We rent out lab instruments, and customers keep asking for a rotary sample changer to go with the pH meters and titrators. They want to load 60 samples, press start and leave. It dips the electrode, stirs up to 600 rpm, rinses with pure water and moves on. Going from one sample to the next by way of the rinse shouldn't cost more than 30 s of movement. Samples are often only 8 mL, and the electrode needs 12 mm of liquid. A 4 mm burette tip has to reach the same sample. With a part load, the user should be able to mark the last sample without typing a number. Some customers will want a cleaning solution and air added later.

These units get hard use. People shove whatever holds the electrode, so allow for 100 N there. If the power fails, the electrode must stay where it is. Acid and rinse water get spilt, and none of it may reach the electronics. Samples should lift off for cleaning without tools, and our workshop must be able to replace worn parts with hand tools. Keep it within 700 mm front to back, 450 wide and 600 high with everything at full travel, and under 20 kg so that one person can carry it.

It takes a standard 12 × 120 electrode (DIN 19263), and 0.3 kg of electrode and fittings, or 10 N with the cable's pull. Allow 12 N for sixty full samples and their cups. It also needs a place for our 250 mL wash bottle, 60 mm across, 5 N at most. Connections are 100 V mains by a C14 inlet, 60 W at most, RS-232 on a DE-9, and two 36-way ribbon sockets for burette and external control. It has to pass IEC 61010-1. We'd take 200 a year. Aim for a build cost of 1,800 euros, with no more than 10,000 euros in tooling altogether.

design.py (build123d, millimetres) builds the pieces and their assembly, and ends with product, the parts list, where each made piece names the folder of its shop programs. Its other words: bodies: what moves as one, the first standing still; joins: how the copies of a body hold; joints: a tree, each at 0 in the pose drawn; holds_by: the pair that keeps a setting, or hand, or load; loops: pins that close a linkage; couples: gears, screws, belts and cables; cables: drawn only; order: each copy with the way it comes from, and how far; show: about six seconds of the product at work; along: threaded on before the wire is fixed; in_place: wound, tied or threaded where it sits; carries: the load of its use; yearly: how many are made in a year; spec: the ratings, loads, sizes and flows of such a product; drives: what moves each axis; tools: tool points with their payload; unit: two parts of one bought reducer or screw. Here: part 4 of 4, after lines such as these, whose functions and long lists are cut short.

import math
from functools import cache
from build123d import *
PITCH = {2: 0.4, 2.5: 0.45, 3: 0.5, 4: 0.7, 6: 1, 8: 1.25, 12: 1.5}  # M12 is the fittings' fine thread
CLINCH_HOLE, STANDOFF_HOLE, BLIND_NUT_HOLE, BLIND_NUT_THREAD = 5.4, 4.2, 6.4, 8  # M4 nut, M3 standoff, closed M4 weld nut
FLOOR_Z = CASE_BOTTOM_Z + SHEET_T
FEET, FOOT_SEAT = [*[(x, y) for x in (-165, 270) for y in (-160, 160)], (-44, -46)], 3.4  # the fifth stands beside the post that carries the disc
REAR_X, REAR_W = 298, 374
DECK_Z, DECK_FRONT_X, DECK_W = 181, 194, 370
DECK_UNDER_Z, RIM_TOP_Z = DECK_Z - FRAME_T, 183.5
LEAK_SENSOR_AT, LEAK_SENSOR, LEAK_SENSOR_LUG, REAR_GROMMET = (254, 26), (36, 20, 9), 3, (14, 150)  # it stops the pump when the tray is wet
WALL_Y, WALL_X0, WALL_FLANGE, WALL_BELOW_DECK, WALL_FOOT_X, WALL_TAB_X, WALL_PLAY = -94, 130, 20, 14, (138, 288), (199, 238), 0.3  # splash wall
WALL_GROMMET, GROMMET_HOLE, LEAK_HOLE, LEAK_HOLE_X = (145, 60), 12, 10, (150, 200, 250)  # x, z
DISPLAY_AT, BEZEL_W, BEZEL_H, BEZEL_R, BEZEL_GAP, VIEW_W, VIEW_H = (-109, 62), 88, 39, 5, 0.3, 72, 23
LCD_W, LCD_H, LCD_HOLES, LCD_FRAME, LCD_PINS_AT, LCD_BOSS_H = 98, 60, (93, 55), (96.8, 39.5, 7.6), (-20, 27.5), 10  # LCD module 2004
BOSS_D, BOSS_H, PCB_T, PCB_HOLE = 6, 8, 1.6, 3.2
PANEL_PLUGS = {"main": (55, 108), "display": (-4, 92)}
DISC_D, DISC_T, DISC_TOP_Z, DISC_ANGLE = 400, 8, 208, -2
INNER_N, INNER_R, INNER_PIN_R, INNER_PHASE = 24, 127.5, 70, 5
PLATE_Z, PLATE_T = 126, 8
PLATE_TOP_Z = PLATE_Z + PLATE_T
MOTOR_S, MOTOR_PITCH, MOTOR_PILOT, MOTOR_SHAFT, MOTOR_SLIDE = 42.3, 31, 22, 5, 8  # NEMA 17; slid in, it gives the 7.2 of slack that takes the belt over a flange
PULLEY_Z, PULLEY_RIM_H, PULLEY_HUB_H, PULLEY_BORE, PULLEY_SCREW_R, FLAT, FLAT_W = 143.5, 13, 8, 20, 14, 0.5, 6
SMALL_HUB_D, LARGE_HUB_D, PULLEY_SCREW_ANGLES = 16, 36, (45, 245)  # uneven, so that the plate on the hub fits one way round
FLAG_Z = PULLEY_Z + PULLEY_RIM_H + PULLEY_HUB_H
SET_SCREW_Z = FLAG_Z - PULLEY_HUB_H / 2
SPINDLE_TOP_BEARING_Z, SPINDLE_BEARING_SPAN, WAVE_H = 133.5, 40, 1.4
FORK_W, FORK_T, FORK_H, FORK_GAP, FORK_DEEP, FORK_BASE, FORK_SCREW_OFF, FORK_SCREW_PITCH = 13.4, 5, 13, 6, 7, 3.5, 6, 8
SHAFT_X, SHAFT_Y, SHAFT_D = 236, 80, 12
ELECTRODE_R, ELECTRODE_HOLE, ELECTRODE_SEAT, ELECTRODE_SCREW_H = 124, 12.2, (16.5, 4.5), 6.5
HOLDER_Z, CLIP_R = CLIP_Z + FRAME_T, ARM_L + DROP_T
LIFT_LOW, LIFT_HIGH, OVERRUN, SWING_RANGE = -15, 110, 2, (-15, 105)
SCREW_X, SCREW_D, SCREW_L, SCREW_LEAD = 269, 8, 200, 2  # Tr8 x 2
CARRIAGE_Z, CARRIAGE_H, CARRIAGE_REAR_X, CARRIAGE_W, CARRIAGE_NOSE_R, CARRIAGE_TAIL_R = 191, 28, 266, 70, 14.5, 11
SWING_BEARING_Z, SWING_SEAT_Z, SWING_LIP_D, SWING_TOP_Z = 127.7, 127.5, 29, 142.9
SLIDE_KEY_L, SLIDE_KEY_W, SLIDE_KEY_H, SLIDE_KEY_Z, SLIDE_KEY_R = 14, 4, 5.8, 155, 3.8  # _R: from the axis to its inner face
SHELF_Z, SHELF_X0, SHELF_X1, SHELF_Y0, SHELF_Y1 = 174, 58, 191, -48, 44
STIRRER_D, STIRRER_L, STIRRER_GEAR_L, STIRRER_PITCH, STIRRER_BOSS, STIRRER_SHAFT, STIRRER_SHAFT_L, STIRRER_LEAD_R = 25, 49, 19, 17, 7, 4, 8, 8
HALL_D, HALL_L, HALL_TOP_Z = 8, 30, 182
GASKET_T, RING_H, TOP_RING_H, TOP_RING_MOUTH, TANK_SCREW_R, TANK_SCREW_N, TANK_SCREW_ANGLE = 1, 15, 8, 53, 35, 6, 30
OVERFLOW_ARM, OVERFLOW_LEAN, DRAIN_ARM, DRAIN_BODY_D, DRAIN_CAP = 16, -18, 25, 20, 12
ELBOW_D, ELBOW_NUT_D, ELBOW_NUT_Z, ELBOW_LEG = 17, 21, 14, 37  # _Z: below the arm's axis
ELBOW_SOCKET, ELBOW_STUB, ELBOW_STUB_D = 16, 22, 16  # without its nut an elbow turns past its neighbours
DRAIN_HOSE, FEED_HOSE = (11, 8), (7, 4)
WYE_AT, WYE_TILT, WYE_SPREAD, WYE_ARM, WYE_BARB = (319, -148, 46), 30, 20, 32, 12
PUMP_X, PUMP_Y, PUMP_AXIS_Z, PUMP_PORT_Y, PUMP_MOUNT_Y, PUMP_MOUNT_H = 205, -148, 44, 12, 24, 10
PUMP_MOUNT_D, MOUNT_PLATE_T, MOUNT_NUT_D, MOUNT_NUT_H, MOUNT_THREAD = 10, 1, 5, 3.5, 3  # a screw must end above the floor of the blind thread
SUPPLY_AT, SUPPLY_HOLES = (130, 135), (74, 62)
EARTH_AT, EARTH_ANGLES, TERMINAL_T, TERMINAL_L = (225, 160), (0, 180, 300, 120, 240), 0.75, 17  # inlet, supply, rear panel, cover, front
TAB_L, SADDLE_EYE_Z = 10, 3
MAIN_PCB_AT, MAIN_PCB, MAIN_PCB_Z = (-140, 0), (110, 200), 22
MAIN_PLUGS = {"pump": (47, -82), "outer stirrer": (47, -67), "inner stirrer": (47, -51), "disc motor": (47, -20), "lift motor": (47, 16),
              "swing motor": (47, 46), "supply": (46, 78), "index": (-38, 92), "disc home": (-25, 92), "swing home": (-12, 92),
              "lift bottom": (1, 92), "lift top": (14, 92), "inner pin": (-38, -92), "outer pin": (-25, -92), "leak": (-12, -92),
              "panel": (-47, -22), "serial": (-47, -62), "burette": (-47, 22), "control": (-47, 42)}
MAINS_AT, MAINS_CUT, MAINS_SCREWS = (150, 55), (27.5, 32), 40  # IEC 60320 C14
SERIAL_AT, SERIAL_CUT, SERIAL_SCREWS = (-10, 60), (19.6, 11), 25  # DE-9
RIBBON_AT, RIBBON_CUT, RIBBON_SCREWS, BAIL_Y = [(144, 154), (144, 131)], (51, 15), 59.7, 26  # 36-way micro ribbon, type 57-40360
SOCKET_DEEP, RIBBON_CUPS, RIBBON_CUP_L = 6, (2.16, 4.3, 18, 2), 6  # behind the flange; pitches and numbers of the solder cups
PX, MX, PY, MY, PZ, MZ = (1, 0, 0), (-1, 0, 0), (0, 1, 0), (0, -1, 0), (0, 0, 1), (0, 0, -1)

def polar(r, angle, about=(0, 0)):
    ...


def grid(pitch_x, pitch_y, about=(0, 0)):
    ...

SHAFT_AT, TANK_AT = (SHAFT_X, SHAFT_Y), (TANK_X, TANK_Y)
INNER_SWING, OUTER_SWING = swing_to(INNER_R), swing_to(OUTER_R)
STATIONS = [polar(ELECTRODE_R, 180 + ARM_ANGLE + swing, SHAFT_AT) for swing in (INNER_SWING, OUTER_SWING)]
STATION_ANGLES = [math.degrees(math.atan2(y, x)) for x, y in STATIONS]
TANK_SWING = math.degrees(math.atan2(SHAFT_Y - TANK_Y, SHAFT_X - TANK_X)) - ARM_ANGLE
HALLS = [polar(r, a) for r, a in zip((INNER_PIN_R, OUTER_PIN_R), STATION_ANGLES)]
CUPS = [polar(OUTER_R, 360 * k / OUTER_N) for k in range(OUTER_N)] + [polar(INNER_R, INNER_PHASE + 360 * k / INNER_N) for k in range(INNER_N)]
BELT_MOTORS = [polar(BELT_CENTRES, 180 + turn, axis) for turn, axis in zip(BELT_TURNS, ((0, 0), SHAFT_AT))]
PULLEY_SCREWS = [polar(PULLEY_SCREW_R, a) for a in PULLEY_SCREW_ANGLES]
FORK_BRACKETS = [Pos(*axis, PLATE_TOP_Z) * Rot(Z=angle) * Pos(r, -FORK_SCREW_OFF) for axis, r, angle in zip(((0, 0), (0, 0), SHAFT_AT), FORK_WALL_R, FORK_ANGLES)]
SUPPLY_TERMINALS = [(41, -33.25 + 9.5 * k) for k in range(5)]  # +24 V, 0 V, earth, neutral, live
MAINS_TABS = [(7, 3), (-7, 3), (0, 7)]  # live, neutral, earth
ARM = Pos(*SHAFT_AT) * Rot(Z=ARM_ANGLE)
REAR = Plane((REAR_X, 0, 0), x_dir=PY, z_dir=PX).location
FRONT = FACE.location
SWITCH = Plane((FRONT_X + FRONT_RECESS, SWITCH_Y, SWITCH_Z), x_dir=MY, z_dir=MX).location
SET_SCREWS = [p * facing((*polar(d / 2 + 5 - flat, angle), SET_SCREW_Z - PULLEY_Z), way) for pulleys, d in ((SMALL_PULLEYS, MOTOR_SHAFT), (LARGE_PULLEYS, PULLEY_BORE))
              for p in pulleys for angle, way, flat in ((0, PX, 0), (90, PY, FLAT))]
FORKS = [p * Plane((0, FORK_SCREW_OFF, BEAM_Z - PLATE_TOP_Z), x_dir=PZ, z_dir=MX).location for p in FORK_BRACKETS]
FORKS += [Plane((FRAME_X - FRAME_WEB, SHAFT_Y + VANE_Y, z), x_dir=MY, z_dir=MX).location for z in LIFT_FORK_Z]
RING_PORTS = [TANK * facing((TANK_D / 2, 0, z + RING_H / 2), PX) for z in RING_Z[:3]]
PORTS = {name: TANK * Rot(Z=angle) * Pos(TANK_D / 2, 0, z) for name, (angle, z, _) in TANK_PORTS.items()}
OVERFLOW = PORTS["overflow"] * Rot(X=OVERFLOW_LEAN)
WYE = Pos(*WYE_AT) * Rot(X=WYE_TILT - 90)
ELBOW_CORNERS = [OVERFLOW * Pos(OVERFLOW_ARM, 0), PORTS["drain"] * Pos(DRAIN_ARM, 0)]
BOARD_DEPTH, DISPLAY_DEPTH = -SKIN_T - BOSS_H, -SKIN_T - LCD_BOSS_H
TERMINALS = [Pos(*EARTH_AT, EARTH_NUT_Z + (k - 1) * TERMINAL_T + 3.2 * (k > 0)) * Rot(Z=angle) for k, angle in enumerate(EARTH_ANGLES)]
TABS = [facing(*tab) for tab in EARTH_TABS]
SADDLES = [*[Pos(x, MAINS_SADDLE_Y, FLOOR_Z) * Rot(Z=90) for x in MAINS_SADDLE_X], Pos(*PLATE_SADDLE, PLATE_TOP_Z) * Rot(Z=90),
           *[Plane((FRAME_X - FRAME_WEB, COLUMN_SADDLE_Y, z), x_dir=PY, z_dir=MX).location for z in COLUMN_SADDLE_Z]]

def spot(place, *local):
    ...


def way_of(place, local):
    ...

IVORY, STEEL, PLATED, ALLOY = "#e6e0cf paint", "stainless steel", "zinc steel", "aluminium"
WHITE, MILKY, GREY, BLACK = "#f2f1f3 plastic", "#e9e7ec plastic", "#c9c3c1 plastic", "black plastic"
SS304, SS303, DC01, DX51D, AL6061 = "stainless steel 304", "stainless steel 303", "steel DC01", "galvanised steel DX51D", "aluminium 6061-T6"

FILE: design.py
MADE = {
    "Base": (DX51D, PLATED), "Splash wall": (DX51D, PLATED), "Post": (AL6061, ALLOY), "Cover": (SS304, IVORY), "Cover rib": (SS304, IVORY), "Collar": ("PVC", "#e6e0cf plastic"),
    "Rear panel": (DC01, IVORY), "Deck": (SS304, IVORY), "Deck rim": (SS304, IVORY), "Deck upstand": (SS304, IVORY), "Slot strip": (SS304, IVORY), "Drain tube": (SS304, IVORY),
    "Deck seal": ("foam", "black rubber"), "Bottle bracket": (SS304, STEEL),
    "Front panel": (DC01, IVORY), "Front end plate": (DC01, IVORY), "Front bracket": (DC01, IVORY), "Seam rail": (DC01, IVORY), "Seam seal": ("foam", "black rubber"),
    "Keypad film": ("PC", "#27305e plastic"), "Display bezel": ("ABS", "#e6e0cf plastic"), "Display window": ("acrylic", "clear"),
    "Main board": ("FR4", "green plastic"), "Panel board": ("FR4", "green plastic"),
    "Drive plate": (AL6061, ALLOY), "Sensor bracket": (DX51D, PLATED), "Spindle housing": (AL6061, ALLOY), "Spindle": (SS303, STEEL), "Index plate": (SS304, STEEL),
    "Hub": (AL6061, ALLOY), "Disc": ("PVC", "#efece2 plastic"), "Cup": ("PP", "#ddd8d6 plastic"), "End pin": (SS303, STEEL),
    "Stirrer shelf": ("aluminium 5052-H32", ALLOY), "Stirrer rotor": (AL6061, ALLOY),
    "Swing housing": (AL6061, ALLOY), "Swing sleeve": ("phosphor bronze", "bronze"), "Sliding key": ("phosphor bronze", "bronze"), "Swing flag": (SS304, STEEL),
    "Carriage": (AL6061, ALLOY), "Stop sleeve": (AL6061, ALLOY), "Lift flag": (SS304, STEEL),
    "Column frame": (AL6061, ALLOY), "Top plate": (AL6061, ALLOY), "Column shell": (DC01, IVORY), "Column pad": (DC01, IVORY), "Column cap": ("mild steel S235", IVORY),
    "Arm shaft": (SS303, STEEL), "Arm bar": (AL6061, IVORY), "Drop bar": (AL6061, IVORY), "Holder clip": (SS304, STEEL), "Electrode holder": ("PP", "#eeece6 plastic"),
    "Tank flange": ("PP", MILKY), "Tank body": ("PP", MILKY), "Tank gasket": ("foam", "#4a3226 rubber"), "Spray ring": ("PP", WHITE), "Tank top": ("PP", "#ecebf2 plastic")}

STANDARD = {
    "ISO7045 M2.5x6": ["Display screw"], "ISO7045 M3x3": ["Supply screw"], "ISO7045 M3x4": ["Mount screw", "Pump screw"],
    "ISO7045 M3x6": ["Board screw", "Pulley screw with thread lock", "Shelf screw", "Lift flag screw", "Tie mount screw", "Panel screw", "Socket screw"],
    "ISO7045 M3x8": ["Sensor bracket screw", "Clip screw", "Switch screw", "Column screw"],
    "ISO7045 M4x8": ["Foot screw", "Post screw", "Wall screw", "Rear screw", "Deck screw", "Leak sensor screw", "Bottle bracket screw", "Front screw", "Cover screw"], "ISO7045 M4x12": ["Flange screw"],
    "ISO4762 M3x8": ["Lift motor screw"], "ISO4762 M3x10": ["Housing screw", "Hub screw", "Lead nut screw"], "ISO4762 M3x12": ["Belt motor screw"],
    "ISO4762 M3x20": ["Drop bar screw"], "ISO4762 M4x10": ["Rod screw"], "ISO4762 M4x16": ["Plate screw", "Frame screw", "Top plate screw"],
    "ISO10642 M3x5": ["Stirrer screw"], "ISO10642 M3x8": ["Inlet screw"], "ISO4026 M2x3": ["Rotor set screw"], "ISO4026 M3x5": ["Pulley set screw"], "ISO4026 M4x5": ["Arm set screw"],
    "ISO7089 M3": ["Belt motor washer"], "ISO7089 M4": ["Flange washer"], "NYLON M4": ["Cover washer"], "ISO4032 M3": ["Socket nut"], "ISO4032 M4": ["Earth nut"],
    "ISO4035 M8x1": ["Hall switch nut", "Bulkhead nut"],
    "CLINCH M4": ["Foot nut", "Side nut", "Rear nut", "Wall nut", "Deck nut", "Front nut"],
    "FOOT 16x8": ["Cover rest"], "STANDOFF M3x10": ["Board standoff"], "STUD M4x16": ["Earth stud"],
    "ISO2338 10x45": ["Stop pin"], "ISO2338 5x8": ["Disc dowel"], "ISO2338 3x8": ["Hub dowel", "Frame dowel"], "MAGNET 6x3": ["Pin magnet", "Stirrer magnet"], "ORING 59x1.5": ["Tank O-ring"],
    "BEARING 6001": ["Spindle bearing outer ring", "Spindle bearing inner ring"], "BEARING 6804": ["Sleeve bearing outer ring", "Sleeve bearing inner ring"]}


def thread(male, d, start, end, pitch=None):
    return {"male": male, "d": d, "pitch": pitch or PITCH[d], "from": start, "to": end}


def holes(d, places, z0, z1):
    return [thread(False, d, (*p, z0), (*p, z1)) for p in places]


def unit(name, material, finish, grams, **more):
    return {"bought": name, "material": material, "finish": finish, "grams": grams, **more}


BELT_MOTOR = "two-phase stepper motor NEMA 17 x 34 with socket, 1.3 A, 0.26 N m, D shaft 5"
LIFT_MOTOR = "stepper motor NEMA 17 x 40, 1.7 A, 0.42 N m, with lead screw Tr8 x 2 x 200 and nut"
STIRRER_MOTOR = "brushless gear motor 25 x 49 with driver, speed input and tacho output, 24 V 3 W, 9.6:1, 620 rpm, 22 mN m, D shaft 4"
SHAFT_BEARING = "stainless flanged ball bearing SF6801ZZ, 12 x 21 x 5, flange 23"
FOOT = "rubber foot 20 x 12, screw hole M4, 9 kg"
PUMP_MOUNT = "rubber buffer 10 x 10, two female threads M3, 3 deep"
ROCKER = "snap-in rocker switch 21 x 15, 1-pole, 250 V 6 A"
RING_NIPPLE, BUBBLER_NIPPLE = [f"hose nipple M6 with check valve, tail {tail}, PP and FKM" for tail in (6, 3)]
SHOWER = "compression fitting M6 for tube 4 x 6, PP"
MOTOR_HOLES = holes(3, grid(MOTOR_PITCH, MOTOR_PITCH), 0, -4.5)
PORT_THREAD = [thread(True, 6, (0, 0, 0), (0, 0, -6))]
BULKHEAD_THREAD = [thread(True, 8, (0, 0, 0), (0, 0, -8), 1)]
ELBOW_THREAD = [thread(True, 12, (0, 0, 0), (-9.5, 0, 0))]
BELT = unit("timing belt round-tooth 2 mm (GT2), 10 wide, endless, 280 long, 140 teeth", "rubber", "black rubber", 4, flexible=True)
FEED = unit("silicone hose 4 x 7", "silicone", "#e8e6e0 rubber", 3, flexible=True, tube=FEED_HOSE[0])


def set_screw_holes(bore_d, hub_d):
    z = SET_SCREW_Z - PULLEY_Z
    return [thread(False, 3, (*polar(bore_d / 2, a), z), (*polar(hub_d / 2, a), z)) for a in (0, 90)]


def standoff(h):
    return unit(f"hexagon standoff M3 x {h}, male and female, stud 6", "brass", "nickel", h / 5, threads=[thread(True, 3, (0, 0, 0), (0, 0, -6)), *holes(3, [(0, 0)], h, h - 6)])


def elbow(name, arm, grams):
    return unit(name, "PP", "#ece9e4 plastic", grams, threads=[*ELBOW_THREAD, thread(True, ELBOW_STUB_D, (arm, 0, -ELBOW_NUT_Z), (arm, 0, -ELBOW_STUB), 1)])


UNITS = {
    "Earth terminal": unit("insulated ring terminal M4 for 0.75 mm2", "copper", "#c0281e plastic", 0.7),
    "Earth washer": unit("toothed lock washer M4, DIN 6797 A", "spring steel", PLATED, 0.15),
    "Earth tab": unit("weld tab 6.3 x 0.8 for a push-on terminal", "stainless steel", STEEL, 0.8),
    "Cable saddle": unit("self-adhesive cable saddle 12 x 12", "PA6", WHITE, 0.3),
    "Foot": unit(FOOT, "rubber", "black rubber", 3), "Foot washer": unit(FOOT, "steel", PLATED, 0.6),
    "Power supply": unit("enclosed power supply 24 V 50 W, 2.2 A, 99 x 82 x 30", "aluminium", ALLOY, 230, threads=holes(3, grid(*SUPPLY_HOLES), 0, 2)),
    "Pump mount": unit(PUMP_MOUNT, "rubber", "black rubber", 0.6), "Pump mount plate": unit(PUMP_MOUNT, "steel", PLATED, 0.8, threads=holes(3, [(0, 0)], 0, MOUNT_THREAD)),
    "Rinse pump": unit("diaphragm pump 24 V 6 W, 0.6 L/min, with bypass valve 1 bar, barbed hose tails 4", "PP", BLACK, 130),
    "Wall sealant": unit("silicone sealant, neutral cure", "silicone", "#e8e6e0 rubber", 7),
    "Hose clip": unit("one-ear hose clip 7, band 5 x 0.5, stainless", "stainless steel", STEEL, 0.6),
    **dict.fromkeys(("Grommet", "Rear grommet"), unit("rubber grommet for a 12 mm hole, 12 x 8, 1.5 mm panel", "rubber", "black rubber", 0.7)),
    "Belt motor caps": unit(BELT_MOTOR, "aluminium", ALLOY, 54, threads=MOTOR_HOLES), "Belt motor stator": unit(BELT_MOTOR, "steel", "blackened steel", 120),
    "Belt motor rotor": unit(BELT_MOTOR, "steel", STEEL, 46),
    "Lift motor caps": unit(LIFT_MOTOR, "aluminium", ALLOY, 54, threads=MOTOR_HOLES), "Lift motor stator": unit(LIFT_MOTOR, "steel", "blackened steel", 160),
    "Lead screw": unit(LIFT_MOTOR, "stainless steel", STEEL, 127), "Lead nut": unit(LIFT_MOTOR, "brass", "brass", 12),
    "Motor pulley": unit("timing pulley GT2, 20 teeth, for a 10 mm belt, bore 5", "aluminium", ALLOY, 7, threads=set_screw_holes(MOTOR_SHAFT, SMALL_HUB_D)),
    # The large pulleys are ordered with two M3 holes in the hub's face, and the knob with an eyelet for the chain.
    "Large pulley": unit("timing pulley GT2, 72 teeth, for a 10 mm belt, bore 20", "aluminium", ALLOY, 61, threads=set_screw_holes(PULLEY_BORE, LARGE_HUB_D)
                         + holes(3, PULLEY_SCREWS, FLAG_Z - PULLEY_Z, FLAG_Z - PULLEY_Z - 7)),
    "Disc belt": BELT, "Swing belt": BELT,
    "Optical home switch": unit("slotted optical sensor, gap 6, 5 to 24 V, with lead", "PC", BLACK, 3),
    "Wave washer": unit("wave spring washer for bearing 6001, 27.6 x 23 x 0.3, 40 N", "spring steel", "blackened steel", 0.4, flexible=True),
    **dict.fromkeys(("Spindle circlip", "Shaft circlip"), unit("shaft circlip DIN 471 12 x 1, groove 11.5 x 1.1", "spring steel", "blackened steel", 0.5, flexible=True)),
    "Sleeve circlip": unit("shaft circlip DIN 471 20 x 1.2, groove 19 x 1.3", "spring steel", "blackened steel", 1.3, flexible=True),
    "Knob": unit("three-lobe knob 48 with stud M6 x 12", "bakelite", BLACK, 30, threads=[thread(True, 6, (0, 0, 0), (0, 0, -12))]),
    "Ball chain": unit("ball chain 3.2, stainless", "stainless steel", "chrome", 4, flexible=True),
    "Shelf post": standoff(SHELF_Z - PLATE_TOP_Z), "Deck post": standoff(DECK_UNDER_Z - PLATE_TOP_Z),
    **dict.fromkeys(("Tank nut", "Leak sensor nut"), unit("closed-end weld nut M4, stainless A2", "stainless steel", STEEL, 3.7, threads=holes(4, [(0, 0)], -1.4, BLIND_NUT_THREAD))),
    "Drain nipple": unit("weld-on hose tail 13 with socket for tube 12, stainless A2", "stainless steel", STEEL, 13),
    "Leak sensor": unit("optical leak sensor 36 x 20, 12 to 24 V, output on when dry, with lead", "PP", WHITE, 5),
    "Stirrer motor": unit(STIRRER_MOTOR, "steel", PLATED, 85, threads=holes(3, [(s * STIRRER_PITCH / 2, 0) for s in (-1, 1)], 0, -4)),
    "Stirrer motor shaft": unit(STIRRER_MOTOR, "steel", STEEL, 1.5),
    "Hall switch": unit("Hall effect sensor M8 x 1, 30 long, 5 to 24 V, with lead", "brass", "nickel", 9, threads=[thread(True, 8, (0, 0, 0), (0, 0, HALL_L), 1)]),
    "Stop buffer": unit("polyurethane sleeve 10 x 12 x 10", "TPU", "black rubber", 0.4),
    **dict.fromkeys(("Bottom buffer", "Top buffer"), unit("polyurethane washer 8 x 14 x 3", "TPU", "black rubber", 0.4)),
    "Guide rod": unit("hardened and ground linear shaft 8 h6 x 215, one end tapped M4", "hardened shaft steel", "chrome", 84, threads=holes(4, [(0, 0)], 0, 10)),
    "Shaft bearing outer ring": unit(SHAFT_BEARING, "stainless steel", STEEL, 5), "Shaft bearing inner ring": unit(SHAFT_BEARING, "stainless steel", STEEL, 2),
    "Bearing spacer": unit("steel spacer sleeve 12.2 x 14.9 x 20.2", "steel", PLATED, 9),
    "Guide bush": unit("nylon shoulder bush for M8, 8.4 x 10 x 10, flange 14", "PA6", WHITE, 0.4),
    "Top bush": unit("flanged plain bush 12 x 14 x 9, flange 20, plastic", "acetal (POM)", "#d8cf9a plastic", 0.8),
    "Wiper": unit("low-friction rod wiper 12 x 20 x 4, PTFE-faced lip", "rubber NBR", "black rubber", 1),
    "Cable tie mount": unit("screw-on cable tie mount 23 x 15", "PA6", "#efece2 plastic", 1.3),
    "Thumb screw": unit("knurled thumb screw M4 x 8, plastic head 12", "stainless steel", "#8fa3b3 plastic", 2, threads=[thread(True, 4, (0, 0, 0), (0, 0, -8))]),
    "Electrode screw": unit("knurled nylon thumb screw M4 x 14", "PA6", WHITE, 0.8, threads=[thread(True, 4, (0, 0, 0), (0, 0, -14))]),
    "Mains inlet": unit("IEC appliance inlet C14, 10 A, with fuse T2A, screwed, 4.8 mm tabs", "PA6", BLACK, 16),
    "Serial socket": unit("D-sub socket DE-9, panel mount", "steel", "nickel", 6),
    "Ribbon socket": unit("36-way micro ribbon socket with bail locks, panel mount", "steel", "nickel", 16),
    "Inlet nipple": unit("bulkhead hose nipple M8 x 1, tails 4 and 6, PP", "PP", WHITE, 1.2, threads=BULKHEAD_THREAD),
    "Outlet nipple": unit("bulkhead hose nipple M8 x 1, tails 4, PP", "PP", WHITE, 1, threads=BULKHEAD_THREAD),
    "Check valve": unit("in-line check valve, hose tails 4, PP and FKM", "PP", WHITE, 1.5),
    "Suction hose": FEED, "Pump hose": FEED, "Outlet hose": FEED,
    "Weld boss": unit("weld standoff M3, 6 x 8", "steel", IVORY, 1.3, threads=holes(3, [(0, 0)], 0, BOSS_H)),
    "Display boss": unit("weld standoff M2.5, 5 x 10", "steel", IVORY, 1.2, threads=holes(2.5, [(0, 0)], 0, LCD_BOSS_H)),
    "Display": unit("character LCD module 2004, 20 x 4, 98 x 60, 5 V", "glass", "#8a9a62 plastic", 67),
    "Power switch housing": unit(ROCKER, "PA6", BLACK, 3), "Power switch rocker": unit(ROCKER, "PA6", BLACK, 1),
    "Tank screw": unit("stainless countersunk machine screw M3 x 60", "stainless steel", STEEL, 3.4, threads=[thread(True, 3, (0, 0, -2), (0, 0, -60))]),
    "Ring nipple": unit(RING_NIPPLE, "PP", "#d9dce3 plastic", 0.8, threads=PORT_THREAD), "Ring valve": unit(RING_NIPPLE, "rubber FKM", "black rubber", 0.05),
    "Bubbler nipple": unit(BUBBLER_NIPPLE, "PP", WHITE, 0.6, threads=PORT_THREAD), "Bubbler valve": unit(BUBBLER_NIPPLE, "rubber FKM", "black rubber", 0.05),
    "Shower fitting": unit(SHOWER, "PP", WHITE, 1, threads=[*PORT_THREAD, thread(True, 9, (0, 0, 15), (0, 0, 8), 1)]),
    "Shower fitting nut": unit(SHOWER, "PP", "#e9dfc4 plastic", 1, threads=[thread(False, 9, (0, 0, 10), (0, 0, 15), 1)]),
    "Overflow elbow": elbow("compression elbow M12 x 1.5 for 11 mm hose, short, PP", OVERFLOW_ARM, 5),
    "Drain elbow": elbow("compression elbow M12 x 1.5 for 11 mm hose, long, with capped run, PP", DRAIN_ARM, 11),
    "Elbow nut": unit("compression nut M16 x 1 for 11 mm hose, PP", "PP", "#ece9e4 plastic", 4, threads=[thread(False, ELBOW_STUB_D, (0, 0, -ELBOW_NUT_Z - 0.5), (0, 0, -ELBOW_STUB), 1)]),
    "Overflow hose": unit("soft PVC hose 8 x 11", "PVC", "#b4c6e6 plastic", 10, flexible=True, tube=DRAIN_HOSE[0]),
    "Drain hose": unit("soft PVC hose 8 x 11", "PVC", "#dfe3ea plastic", 10, flexible=True, tube=DRAIN_HOSE[0]),
    "Waste connector": unit("Y hose connector, tails 8, 8 and 12, PP", "PP", WHITE, 7)}

PIECES = {name: {"folder": name.lower().replace(" ", "_"), "material": material, "finish": finish} for name, (material, finish) in MADE.items()}
PIECES["Chemical ring"] = {**PIECES["Spray ring"], "finish": GREY}
PIECES |= {name: {"bought": size} for size, names in STANDARD.items() for name in names} | UNITS
for name in ("Flange screw", "Cover screw", "Drop bar screw"):
    PIECES[name]["finish"] = STEEL
PIECES["Tank O-ring"]["material"] = "rubber FKM"


def copies(name, last, first=1):
    return [f"{name}-{k}" for k in range(first, last + 1)]


def one(*names, k=1):
    return [f"{name}-{k}" for name in names]


def joined(names, host, how):
    return [[name, host, how] for name in names]


def put(names, way, travel):
    return {"put": names, "from": way, "travel": travel}


def group(name, way, travel, *steps):
    return [{"group": name, "steps": list(steps)}, put(["@" + name], way, travel)]


def bearing(name, k):
    return one(name + " bearing outer ring", name + " bearing inner ring", k=k)


def set_screws(pulley):
    """Pulleys 1 and 2 are the motors', 3 and 4 the large ones."""
    return copies("Pulley set screw", 2 * pulley, 2 * pulley - 1)


def tighten(pulley):
    return [put([name], way_of(place, PZ), 10) for name, place in zip(set_screws(pulley), SET_SCREWS[2 * pulley - 2:])]


def screw_in(name, port):
    return put(one(name), way_of(port, PX), 12) | {"lead": PITCH[12], "at": spot(port, 0, 0, 0)}


def fork_on(k):
    way = way_of(FORKS[k - 1], PZ)
    return put(one("Optical home switch", k=k), way, 15), put(copies("Switch screw", 2 * k, 2 * k - 1), way, 10)


def lead(d, colour, start, out, *via, end, into):
    """A wire that leaves its terminal one way, passes the points, and meets the other terminal."""
    line = [Vector(p) for p in (start, *via, end)]
    ways = [Vector(out), *(((b - a).normalized() + (c - b).normalized()).normalized() for a, b, c in zip(line, line[1:], line[2:])), Vector(into)]
    return {"d": d, "finish": colour + " plastic", "through": [["frame", tuple(p), tuple(w)] for p, w in zip(line, ways)]}


def to_board(plug, d, colour, start, out, *via, pin=0):
    x, y = MAIN_PCB_AT[0] + MAIN_PLUGS[plug][0], MAIN_PCB_AT[1] + MAIN_PLUGS[plug][1] + pin
    return lead(d, colour, start, out, *via, end=(x, y, MAIN_PCB_Z + PCB_T), into=MZ)


def from_fork(plug, k, *via):
    edge, way = ((0, FORK_T / 2, 2), PY) if k < 2 else ((-FORK_W / 2, 0, 2), MX) if k == 2 else ((0, -FORK_SCREW_OFF - 3.5, 2), MY)
    return to_board(plug, 2.2, "grey", spot(FORKS[k], *edge), way_of(FORKS[k], way), *via)


def from_motor(plug, at, length, *via):
    return to_board(plug, 3.5, "black", (at[0], at[1] - MOTOR_S / 2 - 5, PLATE_Z + 5 - length), MY, *via)


def from_stirrer(plug, k, *via):
    return to_board(plug, 3, "black", (STATIONS[k][0] - STIRRER_LEAD_R, STATIONS[k][1], SHELF_Z - STIRRER_L), MZ, *via)


def through(k, side=0, way=1):
    """The points before and behind the eye of that saddle."""
    return [spot(SADDLES[k], side, way * y, SADDLE_EYE_Z) for y in (-8, 8)]


def earth(k, *via, end, into):
    return lead(2.4, "#7fae2a", spot(TERMINALS[k], TERMINAL_L, 0, 1.65), way_of(TERMINALS[k], PX), *via, end=end, into=into)


def to_tab(k, *via):
    return earth(k + 2, *via, end=spot(TABS[k], 0, 0, TAB_L), into=way_of(TABS[k], MZ))


PLUS, MINUS, SUPPLY_EARTH, SUPPLY_NEUTRAL, SUPPLY_LIVE = [(SUPPLY_AT[0] + x + 3.3, SUPPLY_AT[1] + y, FLOOR_Z + 18.2) for x, y in SUPPLY_TERMINALS]
LIVE, NEUTRAL, EARTH = [spot(REAR * Pos(*MAINS_AT), x, y, -32) for x, y in MAINS_TABS]
POLES = [("red", 1), ("black", -1)]
BOARD_BACK = BOARD_DEPTH - PCB_T
BACKWARD = way_of(FRONT, MZ)
ARM_X, ARM_Y = way_of(ARM, PX), way_of(ARM, PY)
ARM_MX, ARM_MY = way_of(ARM, MX), way_of(ARM, MY)
INNER_INDEX = round(STATION_ANGLES[0] - DISC_ANGLE - INNER_PHASE, 1)
OUTER_INDEX = round(STATION_ANGLES[1] - DISC_ANGLE, 1)

product = {
    "name": "Turntable sample changer for 60 cups (rotary sample tray autosampler)",
    "yearly": 200,
    "pieces": PIECES,
    "bodies": {
        "frame": ["Base-1"],
        "disc": [*one("Spindle", "Spindle circlip", "Index plate", "Hub dowel", "Hub", "Disc dowel", "Disc", "Knob", "End pin", "Pin magnet", "Ball chain", "Large pulley"), *set_screws(3),
                 *copies("Spindle bearing inner ring", 2), *copies("Pulley screw with thread lock", 2), *copies("Hub screw", 3), *copies("Cup", len(CUPS))],
        "disc motor": ["Belt motor rotor-1", "Motor pulley-1", *set_screws(1)],
        "carriage": [*one("Carriage", "Lead nut", "Lift flag"), *copies("Lead nut screw", 4), *copies("Guide bush", 2), *copies("Shaft bearing outer ring", 2), *copies("Lift flag screw", 2)],
        "lead screw": ["Lead screw-1"],
        "arm": [*one("Arm shaft", "Bearing spacer", "Arm bar", "Arm set screw", "Cable tie mount", "Tie mount screw", "Drop bar", "Holder clip", "Electrode holder", "Thumb screw"),
                *[name for part in ("Shaft bearing inner ring", "Shaft circlip", "Drop bar screw", "Clip screw", "Electrode screw") for name in copies(part, 2)]],
        "sleeve": [*one("Swing sleeve", "Sliding key", "Sleeve circlip", "Swing flag"), "Large pulley-2", *set_screws(4), *copies("Sleeve bearing inner ring", 2), *copies("Pulley screw with thread lock", 4, 3)],
        "swing motor": ["Belt motor rotor-2", "Motor pulley-2", *set_screws(2)],
        "inner stirrer": [*one("Stirrer motor shaft", "Stirrer rotor", "Rotor set screw"), *copies("Stirrer magnet", 2)],
        "outer stirrer": [*one("Stirrer motor shaft", "Stirrer rotor", "Rotor set screw", k=2), *copies("Stirrer magnet", 4, 3)],
        "rocker": ["Power switch rocker-1"]},
    # Set screws, and the screws of the motors, the hub, the lead nut and the flags, go in with thread lock; the tank's fittings with PTFE tape.
    "joins": [
        # Nuts, standoffs and the earth stud clinch themselves into the sheet; their knurls are not drawn
        *joined([*copies("Foot nut", len(FEET)), *copies("Side nut", 4), *copies("Rear nut", 4), *copies("Board standoff", 6), "Earth stud-1"], "Base-1", "press"),
        *joined(copies("Wall nut", 2), "Splash wall-1", "press"), *joined(copies("Frame dowel", 4), "Column frame-1", "press"),
        *joined(copies("Deck nut", 4), "Rear panel-1", "press"),
        # The deck's seams, nuts and drain are TIG welded tight, and tried with water before painting; rib and pad are spot welded
        *joined([*one("Deck rim", "Deck upstand", "Slot strip", "Drain tube", "Leak sensor nut"), *copies("Tank nut", 4)], "Deck-1", "weld"),
        *joined(one("Drain tube", "Drain nipple"), "Deck rim-1", "weld"), ["Cover rib-1", "Cover-1", "weld"], ["Column pad-1", "Column shell-1", "weld"],
        *joined(copies("Front end plate", 2), "Seam rail-1", "weld"), ["Seam seal-1", "Seam rail-1", "glue"], ["Deck seal-1", "Deck-1", "glue"],
        *joined(one("Splash wall", "Base"), "Wall sealant-1", "glue"),
        *joined(copies("Front nut", 2), "Front bracket-1", "press"), *joined(copies("Front nut", 4, 3), "Front bracket-2", "press"),
        ["Earth tab-1", "Rear panel-1", "weld"], ["Earth tab-2", "Cover-1", "weld"], ["Earth tab-3", "Front end plate-2", "weld"],
        *joined(copies("Cable saddle", 2), "Base-1", "glue"), ["Cable saddle-3", "Drive plate-1", "glue"], *joined(copies("Cable saddle", 5, 4), "Column frame-1", "glue"),
        *joined(copies("Cover rest", 2), "Stirrer shelf-1", "glue"),
        # The bearings slide into their seats, and three drops of weak thread lock keep each of these rings from creeping
        *joined(copies("Spindle bearing inner ring", 2), "Spindle-1", "glue"), ["Hub dowel-1", "Spindle-1", "press"],
        *joined(copies("Sleeve bearing outer ring", 2), "Swing housing-1", "glue"), *joined(copies("Sleeve bearing inner ring", 2), "Swing sleeve-1", "glue"), ["Sliding key-1", "Swing sleeve-1", "press"],
        *joined(copies("Shaft bearing outer ring", 2), "Carriage-1", "glue"), *joined(copies("Guide bush", 2), "Carriage-1", "press"), *joined(one("Top bush", "Wiper"), "Top plate-1", "press"),
        *joined(copies("Stop pin", 2), "Drive plate-1", "press"), ["Disc dowel-1", "Hub-1", "press"],
        *[[*one(part, host, k=k), "press"] for k in (1, 2) for part, host in (("Stop buffer", "Stop pin"), ("Bottom buffer", "Guide rod"), ("Top buffer", "Guide rod"))],
        *joined(copies("Stirrer magnet", 2), "Stirrer rotor-1", "glue"), *joined(copies("Stirrer magnet", 4, 3), "Stirrer rotor-2", "glue"),
        *joined([*copies("Cup", len(CUPS)), "End pin-1"], "Disc-1", "rests"), ["Pin magnet-1", "End pin-1", "glue"], *joined(one("Knob", "End pin"), "Ball chain-1", "crimp"),
        *joined(copies("Front end plate", 2) + copies("Weld boss", 6) + copies("Display boss", 4), "Front panel-1", "weld"), *[[*one("Front bracket", "Front end plate", k=k), "weld"] for k in (1, 2)],
        *joined(one("Keypad film", "Display window"), "Front panel-1", "glue"), ["Display bezel-1", "Display window-1", "glue"], ["Power switch housing-1", "Front panel-1", "snap"],
        ["Column cap-1", "Column shell-1", "weld"], ["Collar-1", "Cover-1", "glue"], ["Tank body-1", "Tank flange-1", "weld"],
        # The hoses are pushed onto barbed tails, and gripped by the compression nuts of the two elbows
        *[[f"Hose clip-{2 * k - end}", hose, "crimp"] for k, hose in enumerate(one("Suction hose", "Pump hose", "Outlet hose"), 1) for end in (1, 0)],
        *joined(one("Suction hose", "Pump hose"), "Rinse pump-1", "press"), *joined(one("Pump hose", "Outlet hose"), "Check valve-1", "press"),
        ["Suction hose-1", "Inlet nipple-1", "press"], ["Outlet hose-1", "Outlet nipple-1", "press"],
        ["Overflow hose-1", "Overflow elbow-1", "press"], ["Drain hose-1", "Drain elbow-1", "press"], *joined(one("Overflow hose", "Drain hose"), "Waste connector-1", "press")],
    "joints": [
        {"name": "disc", "type": "hinge", "on": "frame", "moves": "disc", "at": (0, 0, SPINDLE_TOP_BEARING_Z), "axis": PZ},
        {"name": "disc motor", "type": "hinge", "on": "frame", "moves": "disc motor", "at": (*BELT_MOTORS[0], PLATE_Z), "axis": PZ},
        {"name": "lift", "type": "slide", "on": "frame", "moves": "carriage", "at": (*SHAFT_AT, CARRIAGE_Z), "axis": PZ, "range": (LIFT_LOW, LIFT_HIGH)},
        {"name": "lead screw", "type": "hinge", "on": "frame", "moves": "lead screw", "at": (SCREW_X, SHAFT_Y, PLATE_Z), "axis": PZ},
        {"name": "swing", "type": "hinge", "on": "carriage", "moves": "arm", "at": (*SHAFT_AT, CARRIAGE_Z), "axis": PZ, "range": SWING_RANGE},
        {"name": "sleeve", "type": "hinge", "on": "frame", "moves": "sleeve", "at": (*SHAFT_AT, SWING_BEARING_Z), "axis": PZ},
        {"name": "swing motor", "type": "hinge", "on": "frame", "moves": "swing motor", "at": (*BELT_MOTORS[1], PLATE_Z), "axis": PZ},
        *[{"name": name, "type": "hinge", "on": "frame", "moves": name, "at": (*p, SHELF_Z), "axis": PZ} for name, p in zip(("inner stirrer", "outer stirrer"), STATIONS)],
        {"name": "power switch", "type": "hinge", "on": "frame", "moves": "rocker", "at": spot(SWITCH, 0, 0, 1), "axis": way_of(SWITCH, PY), "range": (0, 20),
         "holds_by": one("Power switch rocker", "Power switch housing")}],
    "loops": [{"between": ["arm", "sleeve"], "type": "slot", "at": spot(ARM, 0, SHAFT_D / 2 - 1, SLIDE_KEY_Z), "axis": ARM_Y, "along": PZ}],  # the sleeve's key in the shaft's keyway
    "couples": [
        {"follows": "disc motor", "drive": "disc", "between": one("Motor pulley", "Large pulley"), "belt": "Disc belt-1"},
        {"follows": "swing motor", "drive": "sleeve", "between": one("Motor pulley", "Large pulley", k=2), "belt": "Swing belt-1"},
        {"follows": "lead screw", "drive": "lift", "ratio": -360 / SCREW_LEAD, "between": one("Lead screw", "Lead nut"), "unit": True}],  # the Tr8 thread is drawn plain
    "drives": [
        {"joint": "disc", "by": one("Belt motor stator", "Belt motor rotor"), "rated": 0.45, "peak": 0.9, "speed": 20},
        {"joint": "lift", "by": one("Lift motor stator", "Lead screw"), "rated": 100, "peak": 200, "speed": 25},
        {"joint": "swing", "by": one("Belt motor stator", "Belt motor rotor", k=2), "rated": 0.45, "peak": 0.9, "speed": 45},
        *[{"joint": name, "by": one("Stirrer motor", "Stirrer motor shaft", k=k), "rated": 0.02, "peak": 0.07, "speed": 600 * 6} for k, name in ((1, "inner stirrer"), (2, "outer stirrer"))]],
    # The electrode, the wash bottle, the hoses from the two waste outlets, and the 4 x 6 tube from the outlet nipple to the shower fitting are the user's, and are not fitted.
    "tools": [{"on": "Electrode holder-1", "at": spot(ARM, -ELECTRODE_R, 0, HOLDER_Z), "payload_kg": 0.3}],
    "carries": [{"on": ["Electrode holder-1"], "newtons": 10}, {"on": ["Disc-1"], "newtons": 12}, {"on": ["Bottle bracket-1"], "newtons": 5}],
    # Mains 100 V, 0.6 A: fused inlet, live through the rocker switch, to the supply; these leads are tied in the saddles on the base.
    # Earth: from the inlet to the stud in the base, and from there a lead each to the supply, the rear panel, the cover and the front.
    # 24 V, 2.2 A from the supply to the main board, fuse 2 A, and through the run latch's MOSFET to the drive rail. On that:
    #   disc, lift and swing motors, 1.3 A a phase (0.35 A each from the rail): one DRV8825 driver and one four-core lead each;
    #   rinse pump 0.25 A: a low-side MOSFET with a flywheel diode, and two wires;
    #   two stirrers, 0.15 A each, with drivers of their own: one four-core lead each, with speed command and tacho; the controller holds 200 to 600 rpm, and reports a stall.
    # The leak sensor, 24 V 15 mA, has a three-core lead; when it is wet or unplugged it shorts the pump's gate without the controller, and tells the controller.
    # 5 V, 1 A from the main board's converter. On it:
    #   five optical home switches and two Hall switches, 15 mA each: one controller input and one three-core lead each;
    #   keypad, lamps and display, 0.15 A: the port expander on the panel board, by one six-core lead;
    #   the start/stop key: a core of its own in that lead, which clears the run latch without the controller; the latch then
    #   disables the three drivers and opens the drive rail, and only a fresh edge from the controller, after the key is let go, sets it again;
    #   the RS-232 driver to the serial socket, and the control lines to both ribbon sockets, each with a suppressor, a series resistor and a Zener diode.
    # The lead screw locks itself, so there is no brake; the lift homes upward. There is no fan. No lead moves: all motors and sensors stand on the frame.
    # Each pin-out on the main board has a plug series or pin count of its own, so a lead fits only where it does no harm.
    # Leads end in keyed plugs on the boards, and in insulated push-on receptacles on the tabs; they are drawn without them
    "cables": [
        lead(2.4, "brown", LIVE, MX, (235, 168, 60), (150, 170, 60), (60, 172, 52), (5, 172, 21), *through(0), *through(1), (-160, 164, 24), (-190, 142, 25), end=spot(SWITCH, 0, 0, -20), into=MX),
        lead(2.4, "brown", spot(SWITCH, 7, 0, -20), PX, (-188, 135, 25), (-158, 160, 24), *through(1, -2.6, -1), *through(0, -2.6, -1), (5, 169, 21), (60, 166, 52), (150, 163, 60),
             (188, 157, 54), (200, 146, 42), end=SUPPLY_LIVE, into=MX),
        lead(2.4, "blue", NEUTRAL, MX, (220, 136, 44), end=SUPPLY_NEUTRAL, into=MX),
        earth(0, (256, 160, 21), (258, 156, 36), (252, 151, 56), end=EARTH, into=PX),
        earth(1, (194, 152, 22), (200, 132, 26), (192, 121.5, 30), end=SUPPLY_EARTH, into=MX),
        to_tab(0, (246, 122, 28), (264, 106, 42)),
        to_tab(1, (205, 180, 36), (196, 168, 80), (172, 152, 98), (151, 160, 76)),  # with slack to lift the cover and pull it off
        to_tab(2, (208, 134, 38), (204, 150, 62), (150, 176, 62), (60, 178, 52), (5, 175, 21), *through(0, 2.6), *through(1, 2.6), (-160, 170, 30), (-195, 156, 66), (-213, 164, 84)),
        *[to_board("supply", 2, colour, start, PX, (192, start[1] - 12 + 3 * s, 38), (172, 80 + 3 * s, 50), (0, 78 + 2 * s, 56), (-68, 78 + 2 * s, 52), pin=2 * s) for start, (colour, s) in zip((MINUS, PLUS), POLES[::-1])],
        from_motor("disc motor", BELT_MOTORS[0], 34, (-4, 48, 88), (-40, 8, 68), (-78, -16, 56)),
        from_motor("swing motor", BELT_MOTORS[1], 34, (128, 38, 88), (60, 44, 64), (-72, 46, 56)),
        from_motor("lift motor", (SCREW_X, SHAFT_Y), 40, (250, 32, 82), (60, 22, 62), (-72, 16, 56)),
        from_fork("index", 0, (-71, -14, 162), (-98, -12, 140), (-165, 76, 75)),
        from_fork("disc home", 1, (-65, 29, 162), (-100, 45, 135), (-156, 84, 70)),
        from_fork("swing home", 2, (233.8, 111.6, 148), (229.3, 118, 142), (215, 122, 139), *through(2), (108, 116, 137), (90, 108, 110), (40, 96, 78), (-40, 90, 74), (-136, 92, 60)),
        from_fork("lift bottom", 3, (277.5, 101.5, 170), (271, 107.5, 158), (262, 119, 149), (238, 143, 139), (190, 144, 100), (-40, 98, 76), (-123, 94, 58)),
        from_fork("lift top", 4, *through(3), *through(4), (279, 108.6, 203), (279, 109, 192), (279, 109, 180), (275, 108.5, 168), (269.5, 113, 160), (262, 124, 152), (240, 146, 141), (190, 148, 100),
                  (-40, 104, 72), (-111, 96, 54)),
        to_board("inner pin", 2.2, "grey", (*HALLS[0], HALL_TOP_Z - HALL_L), MZ, (77, 12, 142), (92, 8, 132), (84, -10, 95), (0, -66, 74), (-158, -88, 62)),
        to_board("outer pin", 2.2, "grey", (*HALLS[1], HALL_TOP_Z - HALL_L), MZ, (92, -16, 122), (74, -36, 90), (0, -72, 70), (-146, -92, 56)),
        from_stirrer("inner stirrer", 0, (112, 14, 98), (90, -18, 70), (0, -56, 54), (-66, -57, 52), (-87, -52.5, 43)),
        from_stirrer("outer stirrer", 1, (157, -34, 95), (100, -52, 64), (0, -67, 50), (-70, -67, 48)),
        # The leak sensor's lead passes over the rim, and hangs in a drip loop before it enters the case.
        to_board("leak", 2.2, "grey", (LEAK_SENSOR_AT[0] + LEAK_SENSOR[0] - LEAK_SENSOR[1] / 2, LEAK_SENSOR_AT[1], DECK_Z + 6), PX, (288, 30, 187.6), (298, 35.5, 188), (304.5, 36.5, 181),
                 (305.5, 36.5, 162), (309, 35, 141), (312, 24, 130), (311, 15, 139), (304, REAR_GROMMET[0], REAR_GROMMET[1] - 1), (292, *REAR_GROMMET), (274, 11, 147), (256, 0, 129), (230, -22, 94),
                 (120, -62, 78), (0, -80, 72), (-133, -94, 54)),
        *[to_board("pump", 1.3, colour, (PUMP_X - 57.5, PUMP_Y + 9 * s, PUMP_AXIS_Z), MX, (137 + s, PUMP_Y + 12 + 4 * s, 50), (WALL_GROMMET[0] + s, WALL_Y - 10, WALL_GROMMET[1]),
                   (WALL_GROMMET[0] + s, WALL_Y + 6, WALL_GROMMET[1]), (125, -80 + s, 56), (0, -82 + s, 48), (-70, -82 + s, 44), pin=1.25 * s) for colour, s in POLES],

        to_board("serial", 3.5, "grey", (REAR_X - SOCKET_DEEP, *SERIAL_AT), MX, (200, -30, 50), (60, -34, 42), (-40, -34, 40), (-115, -44, 62), (-168, -58, 58)),
        *[to_board(plug, 4.5, "grey", (REAR_X - SOCKET_DEEP - RIBBON_CUP_L, y, z), MX, (255, y + 9, z - 2), (220, y + 18 + 4 * s, z - 8), (60, 156 + 4 * s, 108 + 4 * s), (-95, 140 + 4 * s, 100 + 4 * s), (-170, 66 - 12 * s, 84 + 4 * s))
          for plug, (y, z), s in zip(("burette", "control"), RIBBON_AT, (1, -1))],
        to_board("panel", 4.5, "grey", spot(FRONT, *PANEL_PLUGS["main"], BOARD_BACK), BACKWARD, (-190, -44, 118), (-187, -26, 70)),
        lead(1, "grey", spot(FRONT * Pos(*DISPLAY_AT), *LCD_PINS_AT, DISPLAY_DEPTH - PCB_T - 6), BACKWARD, spot(FRONT, -66, 90, -42), end=spot(FRONT, *PANEL_PLUGS["display"], BOARD_BACK), into=way_of(FRONT, PZ))],
    "order": [
        {"put": ["Base-1"]},
        put(copies("Foot nut", len(FEET)), PZ, 5), put(copies("Side nut", 2), PY, 5), put(copies("Side nut", 4, 3), MY, 5), put(copies("Rear nut", 4), MX, 5),
        put([*copies("Board standoff", 6), "Earth stud-1"], MZ, 15),
        *[put([name], PZ, 15) for name in (*one("Earth washer", "Earth terminal", "Earth nut"), *copies("Earth terminal", 5, 2), *one("Earth washer", "Earth nut", k=2))],
        put(copies("Cable saddle", 2), PZ, 5),
        *[put(one("Foot", "Foot washer", k=k), MZ, 10) for k in range(1, len(FEET) + 1)], put(copies("Foot screw", len(FEET)), MZ, 20),
        put(copies("Post", 4), PZ, 10), put(copies("Post screw", 4), MZ, 12),
        put(one("Power supply"), PZ, 30), put(copies("Supply screw", 4), MZ, 10),
        put(one("Main board"), PZ, 20), put(copies("Board screw", 6), PZ, 10),
        put([*copies("Pump mount", 2), *copies("Pump mount plate", 4)], PZ, 10), put(copies("Mount screw", 2), MZ, 10), put(one("Rinse pump"), PZ, 30), put(copies("Pump screw", 2), PZ, 10),
        *group("splash wall", PZ, 30, {"put": ["Splash wall-1"]}, put(copies("Wall nut", 2), PZ, 5), put(one("Grommet"), PY, 10)), put(copies("Wall screw", 2), MZ, 12),
        {"put": ["Wall sealant-1"], "in_place": "poured"},
        *group("drive", PZ, 130,
               {"put": ["Drive plate-1"]}, put(copies("Stop pin", 2), PZ, 10), put(copies("Stop buffer", 2), PZ, 14), put(["Cable saddle-3"], PZ, 5),
               *[put(one("Belt motor caps", "Belt motor stator", "Belt motor rotor", k=k), MZ, 30) for k in (1, 2)],
               put(copies("Belt motor washer", 8), PZ, 5), put(copies("Belt motor screw", 8), PZ, 15),
               put(one("Lift motor caps", "Lift motor stator", "Lead screw"), MZ, 205), put(copies("Lift motor screw", 4), PZ, 12),
               put(copies("Motor pulley", 2), PZ, 20), *tighten(1), *tighten(2),
               put(one("Spindle housing"), PZ, 45), put(copies("Housing screw", 3), PZ, 16),
               *group("spindle", PZ, 60, {"put": ["Spindle-1"]}, put(one("Hub dowel"), PZ, 8),
                      *group("index wheel", MZ, 80, {"put": ["Large pulley-1"]}, put(one("Index plate"), PZ, 5), put(copies("Pulley screw with thread lock", 2), PZ, 10)),
                      *tighten(3), put(bearing("Spindle", 1), MZ, 55)),
               put(one("Wave washer"), MZ, 15), put(bearing("Spindle", 2), MZ, 15), put(one("Spindle circlip"), MZ, 5),
               *group("swing bearing", PZ, 15, {"put": ["Swing housing-1"]}, put(bearing("Sleeve", 1), MZ, 16), put(bearing("Sleeve", 2), MZ, 10),
                      *group("keyed sleeve", PZ, 20, {"put": ["Swing sleeve-1"]}, put(one("Sliding key"), ARM_Y, 8)), put(one("Sleeve circlip"), MZ, 5)),
               put(copies("Housing screw", 6, 4), PZ, 16), put(["Large pulley-2"], PZ, 30), *tighten(4), put(one("Swing flag"), PZ, 5), put(copies("Pulley screw with thread lock", 4, 3), PZ, 10),
               # The disc belt was laid round its housing before the spindle went in; both belts are now lifted over the flanges with the motors slid in
               {"put": ["Disc belt-1"], "in_place": "wound"}, {"put": ["Swing belt-1"], "in_place": "wound"},
               *[step for k, p in enumerate(FORK_BRACKETS, 1) for step in group(f"sensor {k}", way_of(p, PX), 15, {"put": one("Sensor bracket", k=k)}, *fork_on(k))],
               put(copies("Sensor bracket screw", 6), PZ, 12),
               put(copies("Guide rod", 2), PZ, 10), put(copies("Rod screw", 2), MZ, 12), put(copies("Stop sleeve", 2), PZ, 215), put(copies("Bottom buffer", 2), PZ, 180),
               # The nut goes down the lead screw as the screw is turned, and its screws are tightened at the bottom of the lift
               *group("carriage", PZ, 330, {"put": ["Carriage-1"]}, put(copies("Guide bush", 2), PZ, 12), put(one("Lead nut"), PZ, 30), put(copies("Lead nut screw", 4), PZ, 25),
                      put(bearing("Shaft", 1), MZ, 8), put(one("Bearing spacer"), PZ, 25), put(bearing("Shaft", 2), PZ, 8), put(one("Arm shaft"), PZ, 185),
                      put(["Shaft circlip-1"], MZ, 160), put(["Shaft circlip-2"], PZ, 190), put(one("Lift flag"), PX, 10), put(copies("Lift flag screw", 2), PX, 10)),
               put(copies("Top buffer", 2), PZ, 18),
               {"group": "column frame", "steps": [{"put": ["Column frame-1"]}, put(copies("Frame dowel", 2), MZ, 8), put(copies("Frame dowel", 4, 3), PZ, 8),
                                                   put(copies("Cable saddle", 5, 4), MX, 8), *fork_on(4), *fork_on(5)]},
               {"put": ["@column frame"], "path": [(0, 0, 5), (30, 0, 0)]},
               put(copies("Frame screw", 2), MZ, 20),
               *group("top plate", PZ, 60, {"put": ["Top plate-1"]}, put(one("Top bush"), PZ, 15), put(one("Wiper"), PZ, 5)), put(copies("Top plate screw", 2), PZ, 22),
               put([*copies("Shelf post", 4), "Deck post-1"], PZ, 10),
               *group("stirrers", PZ, 60, {"put": ["Stirrer shelf-1"]}, *[put(one("Stirrer motor", "Stirrer motor shaft", k=k), MZ, 10) for k in (1, 2)], put(copies("Stirrer screw", 4), PZ, 6),
                      put(copies("Stirrer rotor", 2), PZ, 8), put(copies("Rotor set screw", 2), PY, 6), put(copies("Stirrer magnet", 4), PZ, 5), put(copies("Cover rest", 2), PZ, 5),
                      put(copies("Hall switch", 2), MZ, 12), put(copies("Hall switch nut", 2), MZ, 25), put(copies("Hall switch nut", 4, 3), PZ, 10)),
               put(copies("Shelf screw", 4), PZ, 10)),
        put(copies("Plate screw", 4), PZ, 20),
        *group("rear panel", PX, 40, {"put": ["Rear panel-1"]}, put(["Earth tab-1"], MX, 5), put(copies("Deck nut", 4), MX, 5), put(one("Rear grommet"), PX, 10),
               put([*one("Mains inlet", "Serial socket", "Inlet nipple", "Outlet nipple"), *copies("Ribbon socket", 2)], PX, 35),
               put(copies("Inlet screw", 2) + copies("Socket screw", 6), PX, 10), put(copies("Socket nut", 8), MX, 8), put(copies("Bulkhead nut", 2), MX, 18)),
        put(copies("Rear screw", 4), PX, 10),
        # Each of these hoses is bent by hand and pushed onto its two tails
        {"put": ["Suction hose-1"], "in_place": "threaded"}, {"put": ["Pump hose-1"], "in_place": "threaded"}, put(one("Check valve"), PZ, 12), {"put": ["Outlet hose-1"], "in_place": "threaded"},
        {"put": copies("Hose clip", 6), "in_place": "threaded"},  # they come on the hoses, and are slid behind the barbs and crimped
        *group("deck", PZ, 230, {"put": ["Deck-1"]}, put([*copies("Tank nut", 4), *one("Leak sensor nut", "Slot strip", "Drain tube")], MZ, 5),
               put(one("Deck rim"), PX, 8), put(one("Drain nipple"), PX, 5), put(one("Deck upstand"), PZ, 5), put(one("Deck seal"), PZ, 5)),
        put(copies("Deck screw", 2), PX, 10),
        *group("column cover", PZ, 215, {"put": ["Column shell-1"]}, put(one("Column pad"), PZ, 155), put(one("Column cap"), PZ, 5)), put(copies("Column screw", 4), PX, 10),
        put(one("Leak sensor"), PZ, 10), put(one("Leak sensor screw"), PZ, 12),
        *group("front", MX, 40, {"put": ["Front panel-1"]}, put(["Front end plate-1"], MY, 5), put(["Front end plate-2"], PY, 5), put(["Earth tab-3"], MY, 5), put(one("Seam rail"), PX, 15),
               *[step for k in (1, 2) for step in group(f"bracket {k}", PX, 35, {"put": one("Front bracket", k=k)}, put(copies("Front nut", 2 * k, 2 * k - 1), PZ, 5))],
               put(copies("Weld boss", 6) + copies("Display boss", 4), BACKWARD, 10), put(one("Seam seal"), PX, 18), put(one("Display window"), BACKWARD, 12), put(one("Display bezel", "Keypad film"), way_of(FRONT, PZ), 5),
               put(one("Display", "Panel board"), BACKWARD, 40), put(copies("Panel screw", 6) + copies("Display screw", 4), BACKWARD, 10),
               put(one("Power switch housing", "Power switch rocker"), MX, 25)),
        put(copies("Front screw", 4), MZ, 10),
        put(one("Bottle bracket"), PX, 10), put(copies("Bottle bracket screw", 2), PX, 10),
        *group("tank", PZ, 20, {"put": ["Tank flange-1"]}, put(one("Tank body"), PZ, 10),
               screw_in("Drain elbow", PORTS["drain"]), screw_in("Overflow elbow", OVERFLOW), *[put(one("Elbow nut", k=k), way_of(p, MZ), 10) for k, p in enumerate(ELBOW_CORNERS, 1)],
               *[put([name], PZ, 10) for name in ("Tank gasket-1", "Chemical ring-1", "Tank O-ring-1", "Spray ring-1", "Tank O-ring-2", "Spray ring-2", "Tank O-ring-3", "Tank top-1")],
               put(copies("Tank screw", TANK_SCREW_N), PZ, 70), *[put(one("Ring nipple", "Ring valve", k=k), PX, 10) for k in (1, 2)], put(one("Shower fitting", "Shower fitting nut"), PX, 10)),
        put(copies("Flange washer", 4), PZ, 5), put(copies("Flange screw", 4), PZ, 15), put(one("Bubbler nipple", "Bubbler valve"), way_of(PORTS["bubbler"], PX), 10),
        put(one("Overflow hose"), way_of(OVERFLOW, MZ), 22), put(one("Drain hose"), MZ, 22), {"put": ["Waste connector-1"], "from": way_of(WYE, MZ), "travel": 15},
        *group("cover", PZ, 220, {"put": ["Cover-1"]}, put(one("Cover rib"), MZ, 5), put(["Earth tab-2"], MY, 5), put(one("Collar"), PZ, 5)),
        put(copies("Cover washer", 2), MY, 5), put(copies("Cover screw", 2), MY, 10), put(copies("Cover washer", 4, 3), PY, 5), put(copies("Cover screw", 4, 3), PY, 10),
        *group("hub", PZ, 20, {"put": ["Hub-1"]}, put(one("Disc dowel"), PZ, 8)), put(copies("Hub screw", 3), PZ, 15),
        put(one("Disc"), PZ, 10), put(one("Knob"), PZ, 15), put(copies("Cup", len(CUPS)), PZ, 20),
        *group("end pin", PZ, 22, {"put": ["End pin-1"]}, put(one("Pin magnet"), MZ, 5)), {"put": ["Ball chain-1"], "in_place": "wound"},  # it is crimped to knob and pin on the bench, and lies limp
        *group("arm", PZ, 20, {"put": ["Drop bar-1"]}, put(one("Holder clip"), ARM_MX, 5), put(copies("Clip screw", 2), ARM_MX, 22), put(one("Arm bar"), ARM_X, 5), put(copies("Drop bar screw", 2), ARM_MX, 25)),
        put(one("Arm set screw"), ARM_Y, 10), put(one("Cable tie mount"), PZ, 5), put(one("Tie mount screw"), PZ, 12),
        put(one("Electrode holder"), ARM_MX, 18), put(one("Thumb screw"), PZ, 10), put(copies("Electrode screw", 2), ARM_MY, 12)],
    "show": [
        {"move": {"lift": LIFT_HIGH}, "seconds": 0.9},
        {"move": {"swing": round(OUTER_SWING, 1), "disc": OUTER_INDEX + 90}, "seconds": 1},
        {"move": {"lift": LIFT_LOW}, "seconds": 0.8},
        {"move": {"outer stirrer": 1440}, "seconds": 0.5, "steady": True},
        {"move": {"lift": LIFT_HIGH}, "seconds": 0.8},
        {"move": {"swing": round(TANK_SWING, 1), "disc": INNER_INDEX + 120}, "seconds": 0.8},
        {"move": {"lift": 0}, "seconds": 0.7},
        {"move": {"lift": LIFT_HIGH}, "seconds": 0.7},
        {"move": {"swing": round(INNER_SWING, 1)}, "seconds": 0.7},
        {"move": {"lift": LIFT_LOW, "inner stirrer": 1440}, "seconds": 0.8}],
    "spec": {
        "grams": 16000,
        "volts": 100, "watts": 60,
        "flows": [{"of": "water", "bar": 0.5, "in": spot(RING_PORTS[1], 0, 0, 14), "out": spot(WYE, 0, 0, 3 - WYE_ARM), "bore": 0.8}]}}
